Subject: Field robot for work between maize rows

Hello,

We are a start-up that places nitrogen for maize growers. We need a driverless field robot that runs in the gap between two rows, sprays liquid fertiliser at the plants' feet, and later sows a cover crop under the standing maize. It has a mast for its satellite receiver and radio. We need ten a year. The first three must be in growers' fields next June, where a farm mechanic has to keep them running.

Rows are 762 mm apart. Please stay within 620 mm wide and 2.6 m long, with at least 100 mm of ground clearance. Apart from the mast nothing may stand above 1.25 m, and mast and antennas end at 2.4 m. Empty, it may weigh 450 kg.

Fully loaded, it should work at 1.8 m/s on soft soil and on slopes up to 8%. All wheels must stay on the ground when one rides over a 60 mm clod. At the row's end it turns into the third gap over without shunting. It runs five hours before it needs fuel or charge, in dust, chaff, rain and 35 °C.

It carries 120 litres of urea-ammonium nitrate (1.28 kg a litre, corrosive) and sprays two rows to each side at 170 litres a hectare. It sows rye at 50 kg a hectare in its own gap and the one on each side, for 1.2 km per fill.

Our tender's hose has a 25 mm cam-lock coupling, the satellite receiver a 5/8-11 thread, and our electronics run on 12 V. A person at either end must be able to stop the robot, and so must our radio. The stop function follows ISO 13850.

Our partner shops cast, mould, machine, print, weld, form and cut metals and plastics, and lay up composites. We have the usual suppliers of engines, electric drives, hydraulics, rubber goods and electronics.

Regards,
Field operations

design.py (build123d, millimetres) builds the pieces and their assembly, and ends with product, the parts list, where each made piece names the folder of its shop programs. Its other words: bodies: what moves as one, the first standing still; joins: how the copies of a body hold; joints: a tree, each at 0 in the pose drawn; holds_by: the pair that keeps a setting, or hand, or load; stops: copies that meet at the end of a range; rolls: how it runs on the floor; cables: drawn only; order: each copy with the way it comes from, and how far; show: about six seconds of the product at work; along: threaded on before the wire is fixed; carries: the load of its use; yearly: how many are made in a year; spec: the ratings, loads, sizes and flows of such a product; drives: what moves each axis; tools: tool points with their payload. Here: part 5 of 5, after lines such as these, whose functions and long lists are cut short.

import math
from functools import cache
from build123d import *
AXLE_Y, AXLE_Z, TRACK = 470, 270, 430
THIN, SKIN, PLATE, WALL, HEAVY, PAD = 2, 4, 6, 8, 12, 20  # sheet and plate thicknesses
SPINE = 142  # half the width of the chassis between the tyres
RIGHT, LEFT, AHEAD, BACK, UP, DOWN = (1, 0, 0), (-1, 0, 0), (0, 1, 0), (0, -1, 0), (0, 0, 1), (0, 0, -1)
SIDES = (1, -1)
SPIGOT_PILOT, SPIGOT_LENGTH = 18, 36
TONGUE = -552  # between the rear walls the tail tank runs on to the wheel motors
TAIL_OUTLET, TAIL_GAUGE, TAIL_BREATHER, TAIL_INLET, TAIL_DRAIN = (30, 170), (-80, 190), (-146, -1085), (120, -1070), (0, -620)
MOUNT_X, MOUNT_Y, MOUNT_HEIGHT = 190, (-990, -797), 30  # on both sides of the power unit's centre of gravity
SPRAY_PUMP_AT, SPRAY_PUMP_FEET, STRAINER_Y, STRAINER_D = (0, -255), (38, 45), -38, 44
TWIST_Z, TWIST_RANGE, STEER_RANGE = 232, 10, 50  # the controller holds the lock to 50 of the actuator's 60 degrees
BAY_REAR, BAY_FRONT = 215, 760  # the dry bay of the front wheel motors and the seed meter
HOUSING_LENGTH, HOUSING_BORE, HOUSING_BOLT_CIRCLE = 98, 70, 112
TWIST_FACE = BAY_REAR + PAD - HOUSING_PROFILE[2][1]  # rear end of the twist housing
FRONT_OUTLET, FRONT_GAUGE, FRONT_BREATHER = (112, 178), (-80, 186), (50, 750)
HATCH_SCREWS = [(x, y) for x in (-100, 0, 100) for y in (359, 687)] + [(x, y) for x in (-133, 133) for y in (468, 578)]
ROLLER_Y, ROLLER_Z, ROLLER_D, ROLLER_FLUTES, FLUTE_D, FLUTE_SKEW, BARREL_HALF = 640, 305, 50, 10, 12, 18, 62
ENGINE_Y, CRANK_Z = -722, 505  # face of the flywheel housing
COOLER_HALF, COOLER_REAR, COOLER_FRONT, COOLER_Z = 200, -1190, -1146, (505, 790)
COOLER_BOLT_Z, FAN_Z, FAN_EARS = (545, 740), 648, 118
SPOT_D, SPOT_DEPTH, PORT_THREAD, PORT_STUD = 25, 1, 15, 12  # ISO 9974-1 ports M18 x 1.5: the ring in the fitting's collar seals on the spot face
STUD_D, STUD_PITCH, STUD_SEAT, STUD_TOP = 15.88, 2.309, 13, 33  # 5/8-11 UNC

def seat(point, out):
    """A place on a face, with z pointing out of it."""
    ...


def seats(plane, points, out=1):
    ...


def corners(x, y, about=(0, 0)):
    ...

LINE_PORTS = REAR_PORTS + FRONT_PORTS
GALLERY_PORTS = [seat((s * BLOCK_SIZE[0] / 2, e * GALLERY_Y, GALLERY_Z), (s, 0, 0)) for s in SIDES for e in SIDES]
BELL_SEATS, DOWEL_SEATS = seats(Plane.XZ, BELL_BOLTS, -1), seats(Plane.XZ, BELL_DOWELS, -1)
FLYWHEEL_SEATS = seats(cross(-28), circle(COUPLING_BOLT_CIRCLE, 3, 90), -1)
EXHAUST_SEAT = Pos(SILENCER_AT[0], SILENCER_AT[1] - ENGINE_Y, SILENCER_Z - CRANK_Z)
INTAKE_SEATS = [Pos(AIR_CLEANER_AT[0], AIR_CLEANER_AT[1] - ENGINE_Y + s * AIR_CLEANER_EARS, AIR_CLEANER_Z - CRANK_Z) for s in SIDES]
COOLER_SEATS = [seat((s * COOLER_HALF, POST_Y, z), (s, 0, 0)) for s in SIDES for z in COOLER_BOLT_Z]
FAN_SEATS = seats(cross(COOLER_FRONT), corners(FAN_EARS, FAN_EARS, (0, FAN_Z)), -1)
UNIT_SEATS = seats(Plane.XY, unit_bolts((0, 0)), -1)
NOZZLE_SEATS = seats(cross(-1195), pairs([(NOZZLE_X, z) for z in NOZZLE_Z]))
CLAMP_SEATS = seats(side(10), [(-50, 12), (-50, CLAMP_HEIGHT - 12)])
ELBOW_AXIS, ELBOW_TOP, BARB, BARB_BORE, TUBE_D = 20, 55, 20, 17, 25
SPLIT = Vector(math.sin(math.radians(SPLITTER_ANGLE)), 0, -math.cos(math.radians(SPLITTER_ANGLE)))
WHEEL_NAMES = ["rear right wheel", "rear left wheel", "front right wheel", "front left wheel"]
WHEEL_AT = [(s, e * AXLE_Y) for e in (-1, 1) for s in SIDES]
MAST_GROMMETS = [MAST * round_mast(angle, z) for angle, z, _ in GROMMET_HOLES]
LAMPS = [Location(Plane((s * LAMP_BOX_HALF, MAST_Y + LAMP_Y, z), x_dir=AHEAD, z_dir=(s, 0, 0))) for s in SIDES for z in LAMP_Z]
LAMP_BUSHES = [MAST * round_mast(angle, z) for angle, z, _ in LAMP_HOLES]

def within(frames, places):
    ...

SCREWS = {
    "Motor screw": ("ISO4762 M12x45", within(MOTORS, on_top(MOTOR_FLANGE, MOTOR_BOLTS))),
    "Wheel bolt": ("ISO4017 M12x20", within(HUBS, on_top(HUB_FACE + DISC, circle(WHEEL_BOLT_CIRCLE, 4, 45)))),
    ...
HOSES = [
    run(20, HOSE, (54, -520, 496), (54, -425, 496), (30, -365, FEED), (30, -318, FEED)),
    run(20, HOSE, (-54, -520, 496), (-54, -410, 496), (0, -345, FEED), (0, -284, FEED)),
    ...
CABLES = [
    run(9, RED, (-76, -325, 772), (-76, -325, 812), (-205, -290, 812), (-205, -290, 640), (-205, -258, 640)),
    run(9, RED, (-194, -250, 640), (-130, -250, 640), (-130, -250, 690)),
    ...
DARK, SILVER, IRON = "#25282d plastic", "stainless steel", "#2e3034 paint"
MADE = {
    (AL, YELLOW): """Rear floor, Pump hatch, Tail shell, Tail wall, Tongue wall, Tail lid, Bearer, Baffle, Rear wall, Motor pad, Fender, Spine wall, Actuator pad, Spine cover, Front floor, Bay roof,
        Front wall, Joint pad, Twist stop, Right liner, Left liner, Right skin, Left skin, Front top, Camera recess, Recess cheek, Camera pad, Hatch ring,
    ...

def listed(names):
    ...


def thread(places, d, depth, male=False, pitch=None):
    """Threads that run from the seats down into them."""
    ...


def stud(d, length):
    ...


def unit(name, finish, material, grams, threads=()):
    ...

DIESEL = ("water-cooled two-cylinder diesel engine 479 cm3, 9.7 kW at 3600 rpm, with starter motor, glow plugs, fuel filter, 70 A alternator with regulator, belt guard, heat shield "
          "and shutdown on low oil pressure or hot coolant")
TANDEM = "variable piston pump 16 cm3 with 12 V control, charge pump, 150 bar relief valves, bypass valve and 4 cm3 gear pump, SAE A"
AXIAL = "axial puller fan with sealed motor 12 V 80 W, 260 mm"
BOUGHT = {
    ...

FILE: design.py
    "Riser seal": unit("self-adhesive EPDM foam ring 28 x 44 x 6", "black rubber", "foam", 1),
    "Brush": unit("nylon strip brush 92 long", DARK, "PA6", 8),
    "Seed sensor": unit("capacitive seed level sensor 12 V, M12x1", DARK, "plastic", 25, thread([Location()], 12, 14, male=True, pitch=-1)),
    "Hopper plug": unit("rubber plug with bridge handle, for a 120 mm hole", "#f5a80f rubber", "rubber EPDM", 130),
    "Grease nipple": unit("grease nipple M6", SILVER, "stainless steel", 3, stud(6, 5.5)),
    "Box seal": unit("O-ring 168 x 2", "black rubber", "rubber NBR", 2),
    "Window trim": unit("rubber edge trim for 20 mm plate", "black rubber", "rubber EPDM", 18),
    "Lamp bush": unit("stepped cable bush 10 x 16", DARK, "PA6", 1),
    "Edge trim": unit("rubber edge trim for 2 mm sheet", "black rubber", "rubber EPDM", 15),
    "Guide trim": unit("rubber edge trim for 4 mm sheet", "black rubber", "rubber EPDM", 20),
    "Shelf trim": unit("rubber edge trim for 8 mm plate", "black rubber", "rubber EPDM", 10),
    "Spray pump": unit("diaphragm pump 12 V 60 W, 7 l/min, with 12 V selector and shut-off valve, strainer, 2 bar regulator and flow meter", DARK, "PP", 2300, thread(seats(Plane.XY, corners(*SPRAY_PUMP_FEET), -1), 5, 10)),
    "Hose adaptor": unit("hose adaptor ISO 9974-2 M18x1.5 with its sealing ring", "zinc steel", "steel", 50, stud(18, PORT_STUD)),
    "Gallery plug": unit("port plug ISO 9974-4 M18x1.5 with its sealing ring", "zinc steel", "steel", 45, stud(18, PORT_STUD)),
    "Flow divider": unit("flow divider and combiner cartridge 50:50, 36 l/min, M18x1.5 with its seals", "zinc steel", "steel", 130, stud(18, PORT_STUD)),
    "Flow valve": unit("flow-limiting cartridge valve 36 l/min both ways, M18x1.5 with its seals", "zinc steel", "steel", 140, stud(18, PORT_STUD)),
    "Hose elbow": unit("swivel hose elbow ISO 9974-2 M18x1.5 with its sealing ring", "zinc steel", "steel", 85, stud(18, PORT_STUD)),
    "Engine mount": unit("captive rubber mount 40 x 30, M8, with stops at 3 mm", "black rubber", "steel", 130, stud(8, 20) + thread([Pos(0, 0, MOUNT_HEIGHT)], 8, 12)),
    "Bell dowel": {"bought": "ISO2338 8x20"},
    "Engine": unit(DIESEL, "#3a4450 paint", "cast iron", 42700, thread(BELL_SEATS, 8, 20) + thread([EXHAUST_SEAT], 27, 22) + thread(INTAKE_SEATS, 6, 14)),
    "Crankshaft": unit(DIESEL, "steel", "steel", 11000, thread(FLYWHEEL_SEATS, 8, 16)),
    "Coupling": unit("flexible flywheel coupling 60 N m, keyed bore 19.05", "steel", "steel", 900),
    "Pump": unit(TANDEM, IRON, "cast iron", 10500),
    "Pump shaft": unit(TANDEM, "steel", "steel", 400),
    "Silencer": unit("double-walled silencer with spark arrester, M27x2", "#3b3c44 paint", "steel", 1600, stud(27, 18)),
    "Air cleaner": unit("air cleaner with cyclone", "#3a3d44 plastic", "PP", 900),
    "Spray valves": unit("spray manifold with three solenoid valves 12 V 6 W", DARK, "PP", 1100, thread(NOZZLE_SEATS, 12, 12)),
    "Nozzle": unit("swivel stream nozzle 1.6 l/min at 2 bar", SILVER, "stainless steel", 15, stud(12, 10)),
    "Filler cap": unit("vented filler cap M27x2 with O-ring", "aluminium", "aluminium", 70, stud(27, 14)),
    "Battery": unit("sealed lead-acid battery 12 V 35 Ah, size U1, with terminal boots", DARK, "PP", 10200),
    "Battery nut": {"bought": "ISO7040 M6"},

    "Computer": unit("sealed computer 12 V 45 W with CAN, Ethernet switch, modems and inertial unit", "#aab4c2 paint", "aluminium", 3200),
    "Box socket": unit("sealed panel socket M18x1.5 with keyed elbow plug", SILVER, "stainless steel", 40, stud(18, SKIN)),
    "Fuse box": unit("fuse and relay box 12 V 150 A with 100 A charge fuse and earth bar", DARK, "plastic", 600, thread(UNIT_SEATS, 6, 12)),
    "Safety relay": unit("two-channel safety relay 12 V 30 A with radio stop and watchdog input", "yellow plastic", "plastic", 350, thread(UNIT_SEATS, 6, 12)),
    "Valve bank": unit("manifold with open-centre proportional steering valve, 210 bar relief valve, and brake valve with hand pump, 12 V", IRON, "aluminium", 2600, thread(UNIT_SEATS, 6, 12)),
    "Oil filter": unit("spin-on oil filter 10 micron with head", "white paint", "aluminium", 900, thread(UNIT_SEATS, 6, 12)),
    "Stop button": unit("mushroom stop button 22 mm, two breaking contacts", "red plastic", "plastic", 50, stud(22, 14)),
    "Isolator": unit("battery isolator switch 12 V 200 A", "red plastic", "plastic", 150, stud(22, 14)),
    "Rear camera": unit("wide-angle camera 12 V 2 W, IP67, on an M8 swivel foot", DARK, "plastic", 50, stud(8, 8)),
    "Hose bumper": unit("rubber bumper on an M22x1.5 stud", DARK, "PA6", 15, stud(22, 10)),
    "Panel nut": unit("lock nut M22x1.5", SILVER, "stainless steel", 10, thread([Pos(0, 0, 5)], 22, 5)),
    "Cooler": unit("combined radiator and oil cooler 12 kW", "#3c3f42 paint", "aluminium", 5200, thread(COOLER_SEATS + FAN_SEATS, 6, 14)),
    "Screen mesh": unit("chaff screen 8 mm pitch", "#6f7477 paint", "aluminium", 60),
    "Cooler spacer": unit("damping spacer 20 x 21 with steel sleeve", "black rubber", "steel", 15),
    "Fan motor": unit(AXIAL, DARK, "plastic", 900),
    "Fan rotor": unit(AXIAL, DARK, "plastic", 250),
    "Mast grommet": unit("rubber grommet 16 mm, for a 20 mm hole", "black rubber", "rubber EPDM", 1),
    "Grommet": unit("rubber grommet 22 mm, for a 28 mm hole", "black rubber", "rubber EPDM", 3),
    "Beacon": unit("LED beacon 12 V 5 W", "#3d4646 plastic", "PC", 180),
    "Outlet elbow": unit("barbed elbow 20 mm with foot", "#3a3f47 plastic", "PP", 20, thread([seat((0, 0, 0), DOWN)], 5, 9)),
    "Outlet tube": {**unit("clear hose 20 x 25", "#c9c2bd plastic", "TPU", 70), "tube": TUBE_D},
    "Hose clip": unit("spring hose clip 25 mm", "zinc steel", "spring steel", 5),
    "Splitter": unit("barbed Y piece 32 to 20 mm", DARK, "PP", 40),
    "Implement plug": unit("sealed plug 12 V 10 A with clip", "#3a3f47 plastic", "PA6", 60),
    "Band clamp": unit("band clamp 80 x 50", "#3a424a paint", "steel", 240, thread(within(CLAMP_SEATS, [Pos(0, 0, -11.5)]), 6, 14.5)),
    "Flag spring": unit("spring base M8 for a flag whip", SILVER, "stainless steel", 120, stud(8, 10)),
    "Lamp": unit("LED marker lamp 12 V 1 W", "#e6dcd8 plastic", "PC", 30),
    "Radio": unit("outdoor Ethernet radio 12 V 8 W with two stub antennas", "#33373e plastic", "aluminium", 1000),
    "Satellite receiver": unit("RTK satellite receiver 12 V 4 W, 5/8-11 mount", "white plastic", "plastic", 1400,
                               thread([seat((0, 0, 0), DOWN)], STUD_D, STUD_TOP - STUD_SEAT + 2, pitch=STUD_PITCH)),
    "Whip": unit("collinear whip antenna, M8 base", DARK, "steel", 90, stud(8, 10)),
    "Short whip": unit("UHF whip antenna, M8 base", DARK, "steel", 50, stud(8, 22)),
    "Long whip": unit("base-loaded whip antenna, M8 base", "#3a3f47 plastic", "steel", 160, stud(8, 10)),
}


def named(names, *numbers):
    """Copies of these pieces: the first of each, or those with these numbers."""
    return [f"{name}-{k}" for name in listed(names) for k in numbers or (1,)]


def fixings(names):
    """All screws of these sets."""
    return [f"{name}-{k + 1}" for name in listed(names) for k in range(len(SCREWS[name][1]))]


def welds(base, *others):
    return [[base, other, "weld"] for group in others for other in group]


def put(names, way=UP, travel=100, *then):
    """then: further straight moves on the way out."""
    if then:
        return {"put": names, "path": [[round(v * travel, 2) for v in way], *(list(move) for move in then)]}
    return {"put": names, "from": [round(v, 4) for v in way], "travel": travel}


def sides(name, travel=150):
    """A right copy from the right, and the next from the left."""
    return [put([f"{name}-1"], RIGHT, travel), put([f"{name}-2"], LEFT, travel)]


def along(name, places, travel, numbers=None, *then):
    """Copies that each come down onto their own seat; those that come the same way share a step."""
    steps = {}
    for k in numbers or range(1, len(places) + 1):
        steps.setdefault(tuple(round(v, 4) + 0 for v in Plane(places[k - 1]).z_dir), []).append(f"{name}-{k}")
    return [put(names, way, travel, *then) for way, names in steps.items()]


def fasten(name, numbers=None, *then):
    return along(name, SCREWS[name][1], float(SCREWS[name][0].split("x")[1]) + 2, numbers, *then)


def group(name, *steps):
    return {"group": name, "steps": [step for some in steps for step in (some if isinstance(some, list) else [some])]}


def first(name):
    return {"put": [name]}


def four(k):
    return range(4 * k - 3, 4 * k + 1)


def wheel_drive(k):
    out = RIGHT if k % 2 else LEFT
    return [put(named("Wheel motor, Motor shaft", k), out, 250), *fasten("Motor screw", four(k)), put(named("Hub", k), out, 80),
            put(named("Hub washer", k), out, 40), put(named("Hub nut", k), out, 35)]


def padded_wall(name, wall, pad):
    return group(name, first(wall), put([pad], LEFT if int(pad[-1]) % 2 else RIGHT, 30))


def small_tank(k, spigots):
    return group(f"tank {k}", first(f"Tank base-{k}"), put(spigots[:1], DOWN, 40), put(named("Tank wrapper", k), UP, 50), put(named("Tank end", k), UP, 250), put(spigots[1:], BACK, 40),
                 put(named("Tank lid", k), UP, 30), put(named("Filler neck", k), UP, 80))


def outlet_tube(k):
    leg = Vector(SPLIT.X if k % 2 else -SPLIT.X, 0, SPLIT.Z)
    return [group(f"tube {k}", first(f"Outlet tube-{k}"), put(named("Hose clip", 2 * k), DOWN, 20), put(named("Hose clip", 2 * k - 1), -leg, 20)), put([f"@tube {k}"], leg, 25)]


def controller(k):
    """The sockets' tails are crimped into their plugs on the bench, and plugged to the board before the lid comes down."""
    return [put(named("Controller box", k), UP, 250), put(named("Controller board", k), UP, 30), *fasten("Board screw", four(k)), put(named("Box seal", k), UP, 30),
            group(f"box lid {k}", first(f"Box lid-{k}"), put(named("Box socket", 2 * k - 1, 2 * k), UP, 20)), put([f"@box lid {k}"], UP, 30), *fasten("Box screw", four(k))]


# Welds are TIG or MIG fillets, and the tanks' seams run all round; the screen's mesh is only tacked to its frame.
JOINS = [
    *welds("Rear floor-1", named("Tail shell, Tail wall, Tongue wall, Baffle, Spine wall"), named("Rear wall", 1, 2), named("Tank boss", 5)),
    *welds("Tail shell-1", named("Tail wall, Tail lid, Baffle")),
    *welds("Tail wall-1", named("Tail lid, Baffle")),
    *welds("Tongue wall-1", named("Tail lid, Hose spigot"), named("Tank boss", 2)),
    *welds("Tail lid-1", named("Bearer, Tank boss"), named("Small spigot", 3)),
    *[join for k in (1, 2) for join in welds(f"Rear wall-{k}", named("Motor pad, Fender, Shelf rail", k), named("Tail wall, Tongue wall, Tail lid, Spine wall, Spine cover"))],
    *welds("Spine wall-1", named("Spine cover, Actuator pad")),
    *[["Twist housing-1", bush, "press"] for bush in named("Twist bush", 1, 2)],
    *welds("Straddle back-1", named("Twist spindle, Upper arm, Lower arm")),
    *welds("Straddle rib-1", named("Twist spindle, Upper arm, Lower arm")),
    *[join for web in named("Straddle web", 1, 2) for join in welds(web, named("Upper arm, Lower arm, Straddle back, Straddle rib"))],
    *welds("Front floor-1", named("Bay roof, Joint pad, Right skin, Left skin, Right liner, Left liner"), named("Front wall, Belly rail", 1, 2), named("Tank boss", 6)),
    *welds("Bay roof-1", named("Joint pad, Conduit, Seeder pad, Right skin, Left skin, Right liner, Left liner"), named("Front wall, Seed riser", 1, 2), named("Hose spigot", 2), named("Tank boss", 4)),
    *welds("Joint pad-1", named("Twist stop", 1, 2)),
    *welds("Front wall-1", named("Right liner, Joint pad"), named("Motor pad", 3)),
    *welds("Front wall-2", named("Left liner, Joint pad"), named("Motor pad", 4)),
    *welds("Camera recess-1", named("Camera pad, Conduit, Right skin, Left skin"), named("Recess cheek", 1, 2)),
    *welds("Right skin-1", named("Right liner, Left skin, Front top, Recess cheek")),
    *welds("Left skin-1", named("Left liner, Front top"), named("Recess cheek", 2)),
    *welds("Hopper-1", named("Seeder pad, Hatch ring"), named("Hopper cheek, Seed riser", 1, 2)),
    *welds("Hatch ring-1", named("Front top"), named("Hopper cheek", 1, 2)),
    *welds("Front top-1", named("Fill boss"), named("Tank boss", 3)),
    ["Hatch-1", "Hopper plug-1", "snap"],
    *welds("Screen frame-1", named("Screen mesh")),
    *[[base, seal, "glue"] for base, seals in (("Meter housing-1", (1, 2)), ("Hatch-1", (3, 4))) for seal in named("Riser seal", *seals)],
    *[["Engine-1", dowel, "press"] for dowel in named("Bell dowel", 1, 2)],
    *[join for k, spigots in ((1, named("Hose spigot", 3, 4)), (2, named("Small spigot", 1, 2))) for join in (
        *welds(f"Tank wrapper-{k}", named("Tank base, Tank end, Tank lid", k)), *welds(f"Tank base-{k}", named("Tank end", k), spigots[:1]),
        *welds(f"Tank end-{k}", named("Tank lid", k), spigots[1:]), *welds(f"Tank lid-{k}", named("Filler neck", k)))],
    *[join for k in (1, 2) for join in (
        *welds(f"Guard post-{k}", named("Post foot", k), named("Crown plate, Lower rod"), named("Guard rod", 1, 2), named("Panel lug", *range(3 * k - 2, 3 * k + 1))),
        *welds(f"Side rib-{k}", named("Rib foot", k), named("Crown plate, Mast beam, Front bar, Bulkhead")))],
    *welds("Crown plate-1", named("Guard band")),
    *welds("Mast beam-1", named("Mast spigot")),
    *welds("Mast tube-1", named("Flag shelf, Flag cheek, Button cheek, Radio plate, Antenna plate"), named("Lamp plate", 1, 2)),
    *welds("Flag shelf-1", named("Flag cheek, Button cheek")),
    *welds("Lamp box-1", named("Lamp box front"), named("Lamp plate", 1, 2)),
    *welds("Antenna plate-1", named("Antenna stud")),
    *[["Mast tube-1", other, "clamp"] for other in named("Band clamp", 1, 2) + named("Mast spigot")],
    *[[f"Outlet tube-{k}", barb, "press"] for k in range(1, 5) for barb in named("Outlet elbow", k) + named("Splitter", (k + 1) // 2)],
    *[[f"Outlet tube-{k}", clip, "clamp"] for k in range(1, 5) for clip in named("Hose clip", 2 * k - 1, 2 * k)],
    ["Lower rod-1", "Implement plug-1", "snap"],
]

ORDER = [
    # rear chassis
    first("Rear floor-1"), put(named("Tank boss", 5), DOWN, 30), put(named("Tail shell"), UP, 200), put(named("Tail wall"), UP, 200), put(named("Baffle"), UP, 200),
    put(named("Tongue wall"), UP, 200), put(named("Hose spigot") + named("Tank boss", 2), AHEAD, 40),
    group("lid", first("Tail lid-1"), put(named("Bearer"), DOWN, 30), put(named("Tank boss") + named("Small spigot", 3), UP, 30)), put(["@lid"], UP, 40),
    padded_wall("rear right wall", "Rear wall-1", "Motor pad-1"), put(["@rear right wall"], UP, 100),
    padded_wall("rear left wall", "Rear wall-2", "Motor pad-2"), put(["@rear left wall"], UP, 100),
    put(named("Spine wall"), AHEAD, 40), put(named("Actuator pad"), AHEAD, 30), put(named("Spine cover"), UP, 200), put(named("Shelf rail", 1, 2), UP, 40), *sides("Fender"),
    # steering actuator
    put(named("Sensor bracket"), AHEAD, 40), *fasten("Bracket screw"),
    put(named("Hose guide"), AHEAD, 10, (0, 0, 160)), put(named("Guide trim"), AHEAD, 10), *fasten("Guide screw"),
    put(named("Steering actuator, Actuator shaft"), AHEAD, 150), *fasten("Foot screw"),
    # rear drives and liquid
    put(named("Tank plug"), UP, 20), put(named("Relief plug"), DOWN, 20), put(named("Level sensor"), AHEAD, 20),
    group("spray pump", first("Pump hatch-1"), put(named("Spray pump"), UP, 40), fasten("Spray pump screw")), put(["@spray pump"], DOWN, 150), *fasten("Pump hatch screw"),
    *wheel_drive(1), *wheel_drive(2),
    put(named("Valve block"), UP, 200), *fasten("Block screw"), *along("Hose adaptor", LINE_PORTS, 14), *along("Gallery plug", GALLERY_PORTS, 14),
    put(named("Flow divider, Flow valve", 1, 2), UP, 80), put(named("Hose elbow", 1, 2), UP, 20),
    # front body
    group("front body", first("Front floor-1"), put(named("Tank boss", 6), DOWN, 30), put(named("Belly rail", 1, 2), UP, 30),
          put(named("Bay roof"), UP, 100), put(named("Hose spigot", 2) + named("Tank boss", 4), BACK, 40),
          padded_wall("front right wall", "Front wall-1", "Motor pad-3"), put(["@front right wall"], RIGHT, 160),
          padded_wall("front left wall", "Front wall-2", "Motor pad-4"), put(["@front left wall"], LEFT, 160),
          put(named("Joint pad"), BACK, 160), put(named("Twist stop", 1, 2), BACK, 120), put(named("Conduit"), AHEAD, 200),
          group("recess", first("Camera recess-1"), sides("Recess cheek", 20), put(named("Camera pad"), AHEAD, 130)), put(["@recess"], AHEAD, 130),
          put(named("Right liner"), RIGHT, 130), put(named("Left liner"), LEFT, 130), put(named("Right skin"), RIGHT, 280), put(named("Left skin"), LEFT, 280),
          group("top", first("Hopper-1"), put(named("Seeder pad"), DOWN, 30), put(named("Seed riser", 1, 2), UP, 340), sides("Hopper cheek", 20), put(named("Hatch ring"), UP, 20),
                put(named("Front top"), UP, 120), put(named("Fill boss") + named("Tank boss", 3), UP, 30)), put(["@top"], UP, 360),
          group("twist bearing", first("Twist housing-1"), put(named("Twist bush"), BACK, 45), put(named("Twist bush", 2), AHEAD, 45)),
          put(["@twist bearing"], AHEAD, 70, (0, 0, -180)), fasten("Housing screw", None, (0, 70, 0), (0, 0, -160)), put(named("Grease nipple"), DOWN, 50),
          put(named("Window trim", 1, 2), BACK, 40),
          group("straddle", first("Straddle back-1"), put(named("Twist spindle"), AHEAD, 150), put(named("Straddle rib"), BACK, 30), put(named("Lower arm"), DOWN, 40),
                put(named("Straddle web", 1, 2), UP, 200), put(named("Upper arm"), UP, 40), put(named("Sensor magnet"), UP, 20)),
          put(["@straddle"], BACK, 230), put(named("Spindle cap"), AHEAD, 10, (0, 0, -140)), fasten("Cap screw", None, (0, 0, -130)),
          put(named("Fill coupling, Fill cap"), UP, 20), put(named("Tank plug", 2), UP, 20), put(named("Drain plug"), DOWN, 20),
          put(named("Level sensor", 2), BACK, 50, (0, 0, -120)), wheel_drive(3), wheel_drive(4),
          group("meter", first("Meter housing-1"), put(named("Seed roller"), RIGHT, 130), put(named("Gear motor, Gear motor shaft"), RIGHT, 30), fasten("Gear motor screw"),
                put(named("Brush") + named("Riser seal", 1, 2), UP, 40), put(named("Seed sensor"), AHEAD, 20), put(named("Blower"), DOWN, 40), fasten("Blower screw")),
          put(["@meter"], DOWN, 210), fasten("Meter screw", None, (0, 0, -190)),
          put(named("Belly cover", 1, 2), DOWN, 30), fasten("Belly screw"), put(named("Front camera"), AHEAD, 120), fasten("Camera screw"),
          put(named("Hatch gasket"), UP, 20), put(named("Hatch washer", *range(1, len(HATCH_SCREWS) + 1)), UP, 20),
          group("hatch", first("Hatch-1"), put(named("Seed outlet, Hatch gland, Hopper plug") + named("Stop button", 2), UP, 40), fasten("Seed outlet screw"),
                put(named("Seed outlet nut", 1, 2) + named("Gland nut") + named("Panel nut", 2) + named("Riser seal", 3, 4), DOWN, 35)),
          put(["@hatch"], UP, 40), fasten("Hatch screw")),
    put(["@front body"], AHEAD, 160), put(named("Arm shim"), RIGHT, 130), *fasten("Shaft screw"), put(named("Angle sensor"), UP, 20), *fasten("Sensor screw"),
    # power unit
    put(named("Engine mount", 1, 2, 3, 4), UP, 30),
    group("power unit", {"put": named("Engine, Crankshaft")}, put(named("Coupling"), AHEAD, 50), fasten("Coupling screw"), put(named("Bell dowel", 1, 2), AHEAD, 15),
          put(named("Pump plate"), AHEAD, 30), fasten("Bell screw"), put(named("Pump, Pump shaft"), AHEAD, 60), fasten("Pump bolt")),
    put(["@power unit"], UP, 300), *fasten("Engine screw"), put(named("Silencer, Air cleaner"), UP, 100), *fasten("Air cleaner screw"),
    put(named("Tail angle"), UP, 30), *fasten("Angle screw"), put(named("Spray valves"), UP, 60), *fasten("Spray valve screw"), *along("Nozzle", NOZZLE_SEATS, 14),
    # shelf
    group("shelf", first("Shelf-1"), put(fixings("Battery rod"), UP, 20), put(named("Battery nut", 3, 4), DOWN, 15)), put(["@shelf"], UP, 100), *fasten("Shelf screw"),
    put(named("Shelf trim, Cable duct"), UP, 30), *fasten("Duct screw", None, (0, 0, 250)),
    small_tank(1, named("Hose spigot", 3, 4)), put(["@tank 1"], UP, 60), small_tank(2, named("Small spigot", 1, 2)), put(["@tank 2"], UP, 60), *fasten("Tank screw", None, (0, 0, 260)),
    *controller(1), put(named("Computer"), UP, 260), *fasten("Computer screw"),
    # hood frame with all that hangs in it
    group("hood", first("Crown plate-1"), put(named("Guard post", 1, 2), DOWN, 30), put(named("Post foot", 1, 2), DOWN, 30), put(named("Panel lug", *range(1, 7)), AHEAD, 30),
          put(named("Guard band"), BACK, 60), put(named("Guard rod", 1, 2) + named("Lower rod"), BACK, 70), sides("Side rib", 30), put(named("Rib foot", 1, 2), DOWN, 30),
          put(named("Mast beam, Front bar"), UP, 60), put(named("Mast spigot"), UP, 30), put(named("Bulkhead"), AHEAD, 40), put(named("Edge trim"), AHEAD, 8),
          put(named("Valve bank, Oil filter"), AHEAD, 50), fasten("Valve mount screw"), put(named("Fuse box, Safety relay"), BACK, 50), fasten("Box mount screw"),
          put(named("Isolator"), AHEAD, 40), put(named("Panel nut", 3), BACK, 35), put(named("Hose bumper"), BACK, 25), put(named("Panel nut", 4), AHEAD, 20),
          group("cooler", first("Cooler-1"), put(named("Fan motor, Fan rotor"), AHEAD, 30), fasten("Fan screw"),
                group("screen", first("Screen frame-1"), put(named("Screen mesh"), AHEAD, 50)), put(["@screen"], BACK, 50)),
          put(["@cooler"], AHEAD, 160, (0, 0, -520)), put(named("Cooler spacer", 1, 2, 3, 4), AHEAD, 50), along("Cooler screw", COOLER_SEATS, 65)),
    put(["@hood"], UP, 780), *fasten("Frame bolt", (1, 5), (0, -100, 0)), *fasten("Frame bolt", (2,), (100, 0, 0)), *fasten("Frame bolt", (6,), (-100, 0, 0)),
    *fasten("Frame bolt", (3, 4), (0, -120, 0), (100, 0, 0)), *fasten("Frame bolt", (7, 8), (0, -120, 0), (-100, 0, 0)), *fasten("Bulkhead screw"),
    # deck and mast
    group("deck", first("Deck-1"), put(named("Louvre", 1, 2), UP, 20), fasten("Louvre screw")), put(["@deck"], UP, 270), *fasten("Deck screw"),
    put(named("Tray bar"), UP, 30), put(named("Tray"), UP, 30), put(named("Grommet"), UP, 10), *fasten("Tray screw"), put(named("Filler cap", 1, 2), UP, 20), *controller(2),
    put(named("Beacon guard"), UP, 30), put(named("Beacon"), UP, 100), *fasten("Beacon screw"),
    group("mast", first("Mast tube-1"), put(named("Lamp plate"), UP, 520), put(named("Lamp plate", 2), UP, 400), put(named("Lamp box"), BACK, 100), put(named("Lamp box front"), AHEAD, 20),
          put(named("Flag shelf, Radio plate"), BACK, 40), put(named("Flag cheek"), RIGHT, 20), put(named("Button cheek"), LEFT, 20), put(named("Antenna plate"), UP, 20),
          put(named("Antenna stud"), UP, 20), put(named("Stop button"), LEFT, 40), put(named("Panel nut"), RIGHT, 35), put(named("Rear camera"), DOWN, 20),
          put(named("Band clamp", 2), DOWN, 130), put(named("Band clamp"), DOWN, 70), fasten("Clamp screw")),
    put(["@mast"], UP, 170), *along("Mast grommet", MAST_GROMMETS, 8), put(named("Flag spring"), UP, 15), *along("Lamp bush", LAMP_BUSHES, 20),
    *along("Lamp", LAMPS, 50), *fasten("Lamp screw"), put(named("Radio"), BACK, 40), *fasten("Radio screw"),
    put(named("Antenna arm", 1, 2), UP, 20), *fasten("Arm screw"), put(named("Satellite receiver"), UP, 30), put(named("Whip", 1, 2) + named("Short whip, Long whip"), UP, 30),
    # battery, panels, seed outlets and wheels
    put(named("Battery"), LEFT, 230), put(named("Battery bar"), UP, 40, (-230, 0, 0)), put(named("Battery nut", 1, 2), UP, 15, (-130, 0, 0)),
    put(named("Right rear panel, Front panel"), RIGHT, 40), put(named("Left rear panel") + named("Front panel", 2), LEFT, 40), *fasten("Panel screw"),
    put(named("Outlet plate"), BACK, 30), *fasten("Outlet bolt"), put(named("Outlet elbow", 1, 2, 3, 4), UP, 30), *fasten("Elbow screw"),
    *[step for k in (1, 2) for step in (group(f"fork {k}", first(f"Splitter-{k}"), outlet_tube(2 * k - 1), outlet_tube(2 * k)), put([f"@fork {k}"], UP, 240, (0, -80, 0)))],
    put(named("Implement plug"), UP, 15),
    *[step for k in range(1, 5) for step in (put(named("Rim, Tyre", k), RIGHT if k % 2 else LEFT, 160), *fasten("Wheel bolt", four(k)))],
]

FRONT = (named("""Twist housing, Grease nipple, Front floor, Bay roof, Joint pad, Right liner, Left liner, Right skin, Left skin, Front top, Camera recess, Camera pad, Conduit,
            Front camera, Fill boss, Fill coupling, Fill cap, Drain plug, Hatch ring, Seeder pad, Meter housing, Brush, Seed sensor, Gear motor, Blower, Hopper, Hatch gasket,
            Hatch, Seed outlet, Hatch gland, Gland nut, Hopper plug""")
         + named("Twist bush, Twist stop, Window trim, Front wall, Recess cheek, Belly rail, Belly cover, Hopper cheek, Seed riser, Seed outlet nut", 1, 2) + named("Riser seal", 1, 2, 3, 4)
         + named("Motor pad, Wheel motor", 3, 4) + named("Tank boss", 3, 4, 6) + named("Hose spigot, Tank plug, Level sensor, Stop button, Panel nut", 2)
         + named("Motor screw", *four(3), *four(4)) + named("Hatch washer", *range(1, len(HATCH_SCREWS) + 1))
         + fixings("Housing screw, Belly screw, Camera screw, Hatch screw, Seed outlet screw, Meter screw, Blower screw, Gear motor screw"))

product = {
    "name": "Articulated between-row field robot",
    "yearly": 10,
    "pieces": {
        **{name: {"folder": name.lower().replace(" ", "_"), "material": material, "finish": finish} for (material, finish), names in MADE.items() for name in listed(names)},
        **BOUGHT,
        # Screws from M10 up are class 12.9 with zinc flake, the others stainless; all go in with thread locker, but for tapping screws.
        **{name: {"bought": standard, "finish": "zinc steel" if " M1" in standard else SILVER} for name, (standard, _) in SCREWS.items()},
    },
    "bodies": {
        "rear": named("Rear floor"),
        "knuckle": (named("Actuator shaft, Sensor magnet, Upper arm, Arm shim, Lower arm, Straddle back, Straddle rib, Twist spindle, Spindle cap") + named("Straddle web", 1, 2)
                    + fixings("Shaft screw, Cap screw")),
        "front": FRONT,
        **{name: named("Motor shaft, Hub, Hub washer, Hub nut, Rim, Tyre", k) + named("Wheel bolt", *four(k)) for k, name in enumerate(WHEEL_NAMES, 1)},
        "seed roller": named("Seed roller, Gear motor shaft"),
        "crank": named("Crankshaft, Coupling, Pump shaft") + fixings("Coupling screw"),
        "fan": named("Fan rotor"),
    },
    "joins": JOINS,
    "joints": [
        {"name": "steer", "type": "hinge", "on": "rear", "moves": "knuckle", "at": [0, 0, TWIST_Z], "axis": UP, "range": [-STEER_RANGE, STEER_RANGE]},
        {"name": "twist", "type": "hinge", "on": "knuckle", "moves": "front", "at": [0, TWIST_FACE + HOUSING_LENGTH / 2, TWIST_Z], "axis": AHEAD,
         "range": [-TWIST_RANGE, TWIST_RANGE], "holds_by": "load"},  # uneven ground twists the two bodies against each other
        *[{"name": name, "type": "hinge", "on": name.split()[0], "moves": name, "at": [s * SPINE, y, AXLE_Z], "axis": LEFT} for name, (s, y) in zip(WHEEL_NAMES, WHEEL_AT)],
        {"name": "seed roller", "type": "hinge", "on": "front", "moves": "seed roller", "at": [BARREL_HALF, ROLLER_Y, ROLLER_Z], "axis": RIGHT},
        {"name": "crank", "type": "hinge", "on": "rear", "moves": "crank", "at": [0, ENGINE_Y - 200, CRANK_Z], "axis": AHEAD},
        {"name": "fan", "type": "hinge", "on": "rear", "moves": "fan", "at": [0, COOLER_FRONT + 44, FAN_Z], "axis": AHEAD},
    ],
    "stops": [{"joint": "twist", "at": -s * TWIST_RANGE, "between": ["Straddle back-1", f"Twist stop-{k}"]} for k, s in enumerate(SIDES, 1)],
    # A wheel motor gives 200 cm3 x 100 bar / 2 pi x 0.85 = 270 N m; a quarter of the pump's flow turns it at 64 rpm, which is 1.8 m/s.
    # The engine holds that torque on all four wheels up to 1.3 m/s; the controller watches its speed, and takes back the pump's stroke under load.
    "drives": [
        *[{"joint": name, "by": named("Wheel motor, Motor shaft", k), "rated": 270, "peak": 400, "speed": 384, "brake": True} for k, name in enumerate(WHEEL_NAMES, 1)],
        {"joint": "steer", "by": named("Steering actuator, Actuator shaft"), "rated": 620, "peak": 930, "speed": 30, "brake": True},
        {"joint": "seed roller", "by": named("Gear motor, Gear motor shaft"), "rated": 3, "peak": 7, "speed": 240},
        {"joint": "crank", "by": named("Engine, Crankshaft"), "rated": 25.7, "peak": 29, "speed": 21600},
        {"joint": "fan", "by": named("Fan motor, Fan rotor"), "rated": 0.22, "peak": 0.5, "speed": 14400},
    ],
    "rolls": {"along": AHEAD, "wheels": [[name, f"Tyre-{k}"] for k, name in enumerate(WHEEL_NAMES, 1)]},
    # The liquid weighs 1.28 kg a litre. The front body is rated for a full tank and a full hopper, and the tail for its 49 litres.
    "tools": [{"on": "Front floor-1", "at": [0, 600, 420], "payload_kg": 143}, {"on": "Rear floor-1", "at": [0, -930, 240], "payload_kg": 63}],
    "carries": [{"on": named("Front floor, Bay roof"), "newtons": 1400}, {"on": named("Rear floor"), "newtons": 620}],
    "cables": HOSES + CABLES,
    "order": ORDER,
    "show": [
        {"move": {"roll": 900, "seed roller": 360, "crank": 1440, "fan": 1440}, "seconds": 1.6, "steady": True},
        {"move": {"steer": 45, "seed roller": 600, "crank": 2520, "fan": 2520}, "seconds": 1.2},
        {"move": {"steer": -45, "seed roller": 960, "crank": 3960, "fan": 3960}, "seconds": 1.6},
        {"move": {"steer": 0, "seed roller": 1140, "crank": 4680, "fan": 4680}, "seconds": 0.8},
        {"move": {"roll": 1600, "seed roller": 1440, "crank": 5760, "fan": 5760}, "seconds": 1.2, "steady": True},
    ],
    "spec": {"size": [559, 2280, None], "grams": 363000, "volts": 12,
             # The liquid is urea-ammonium nitrate in water
             "flows": [{"of": "water", "bar": 0.05, "in": [0, 820, 500], "out": [FRONT_OUTLET[0], BAY_FRONT - SPIGOT_LENGTH + 2, FRONT_OUTLET[1]], "bore": 12},
                       {"of": "water", "bar": 0.1, "in": [TAIL_BREATHER[0], TAIL_BREATHER[1], 300], "out": [TAIL_OUTLET[0], TONGUE + SPIGOT_LENGTH - 2, TAIL_OUTLET[1]], "bore": 12}]},
}
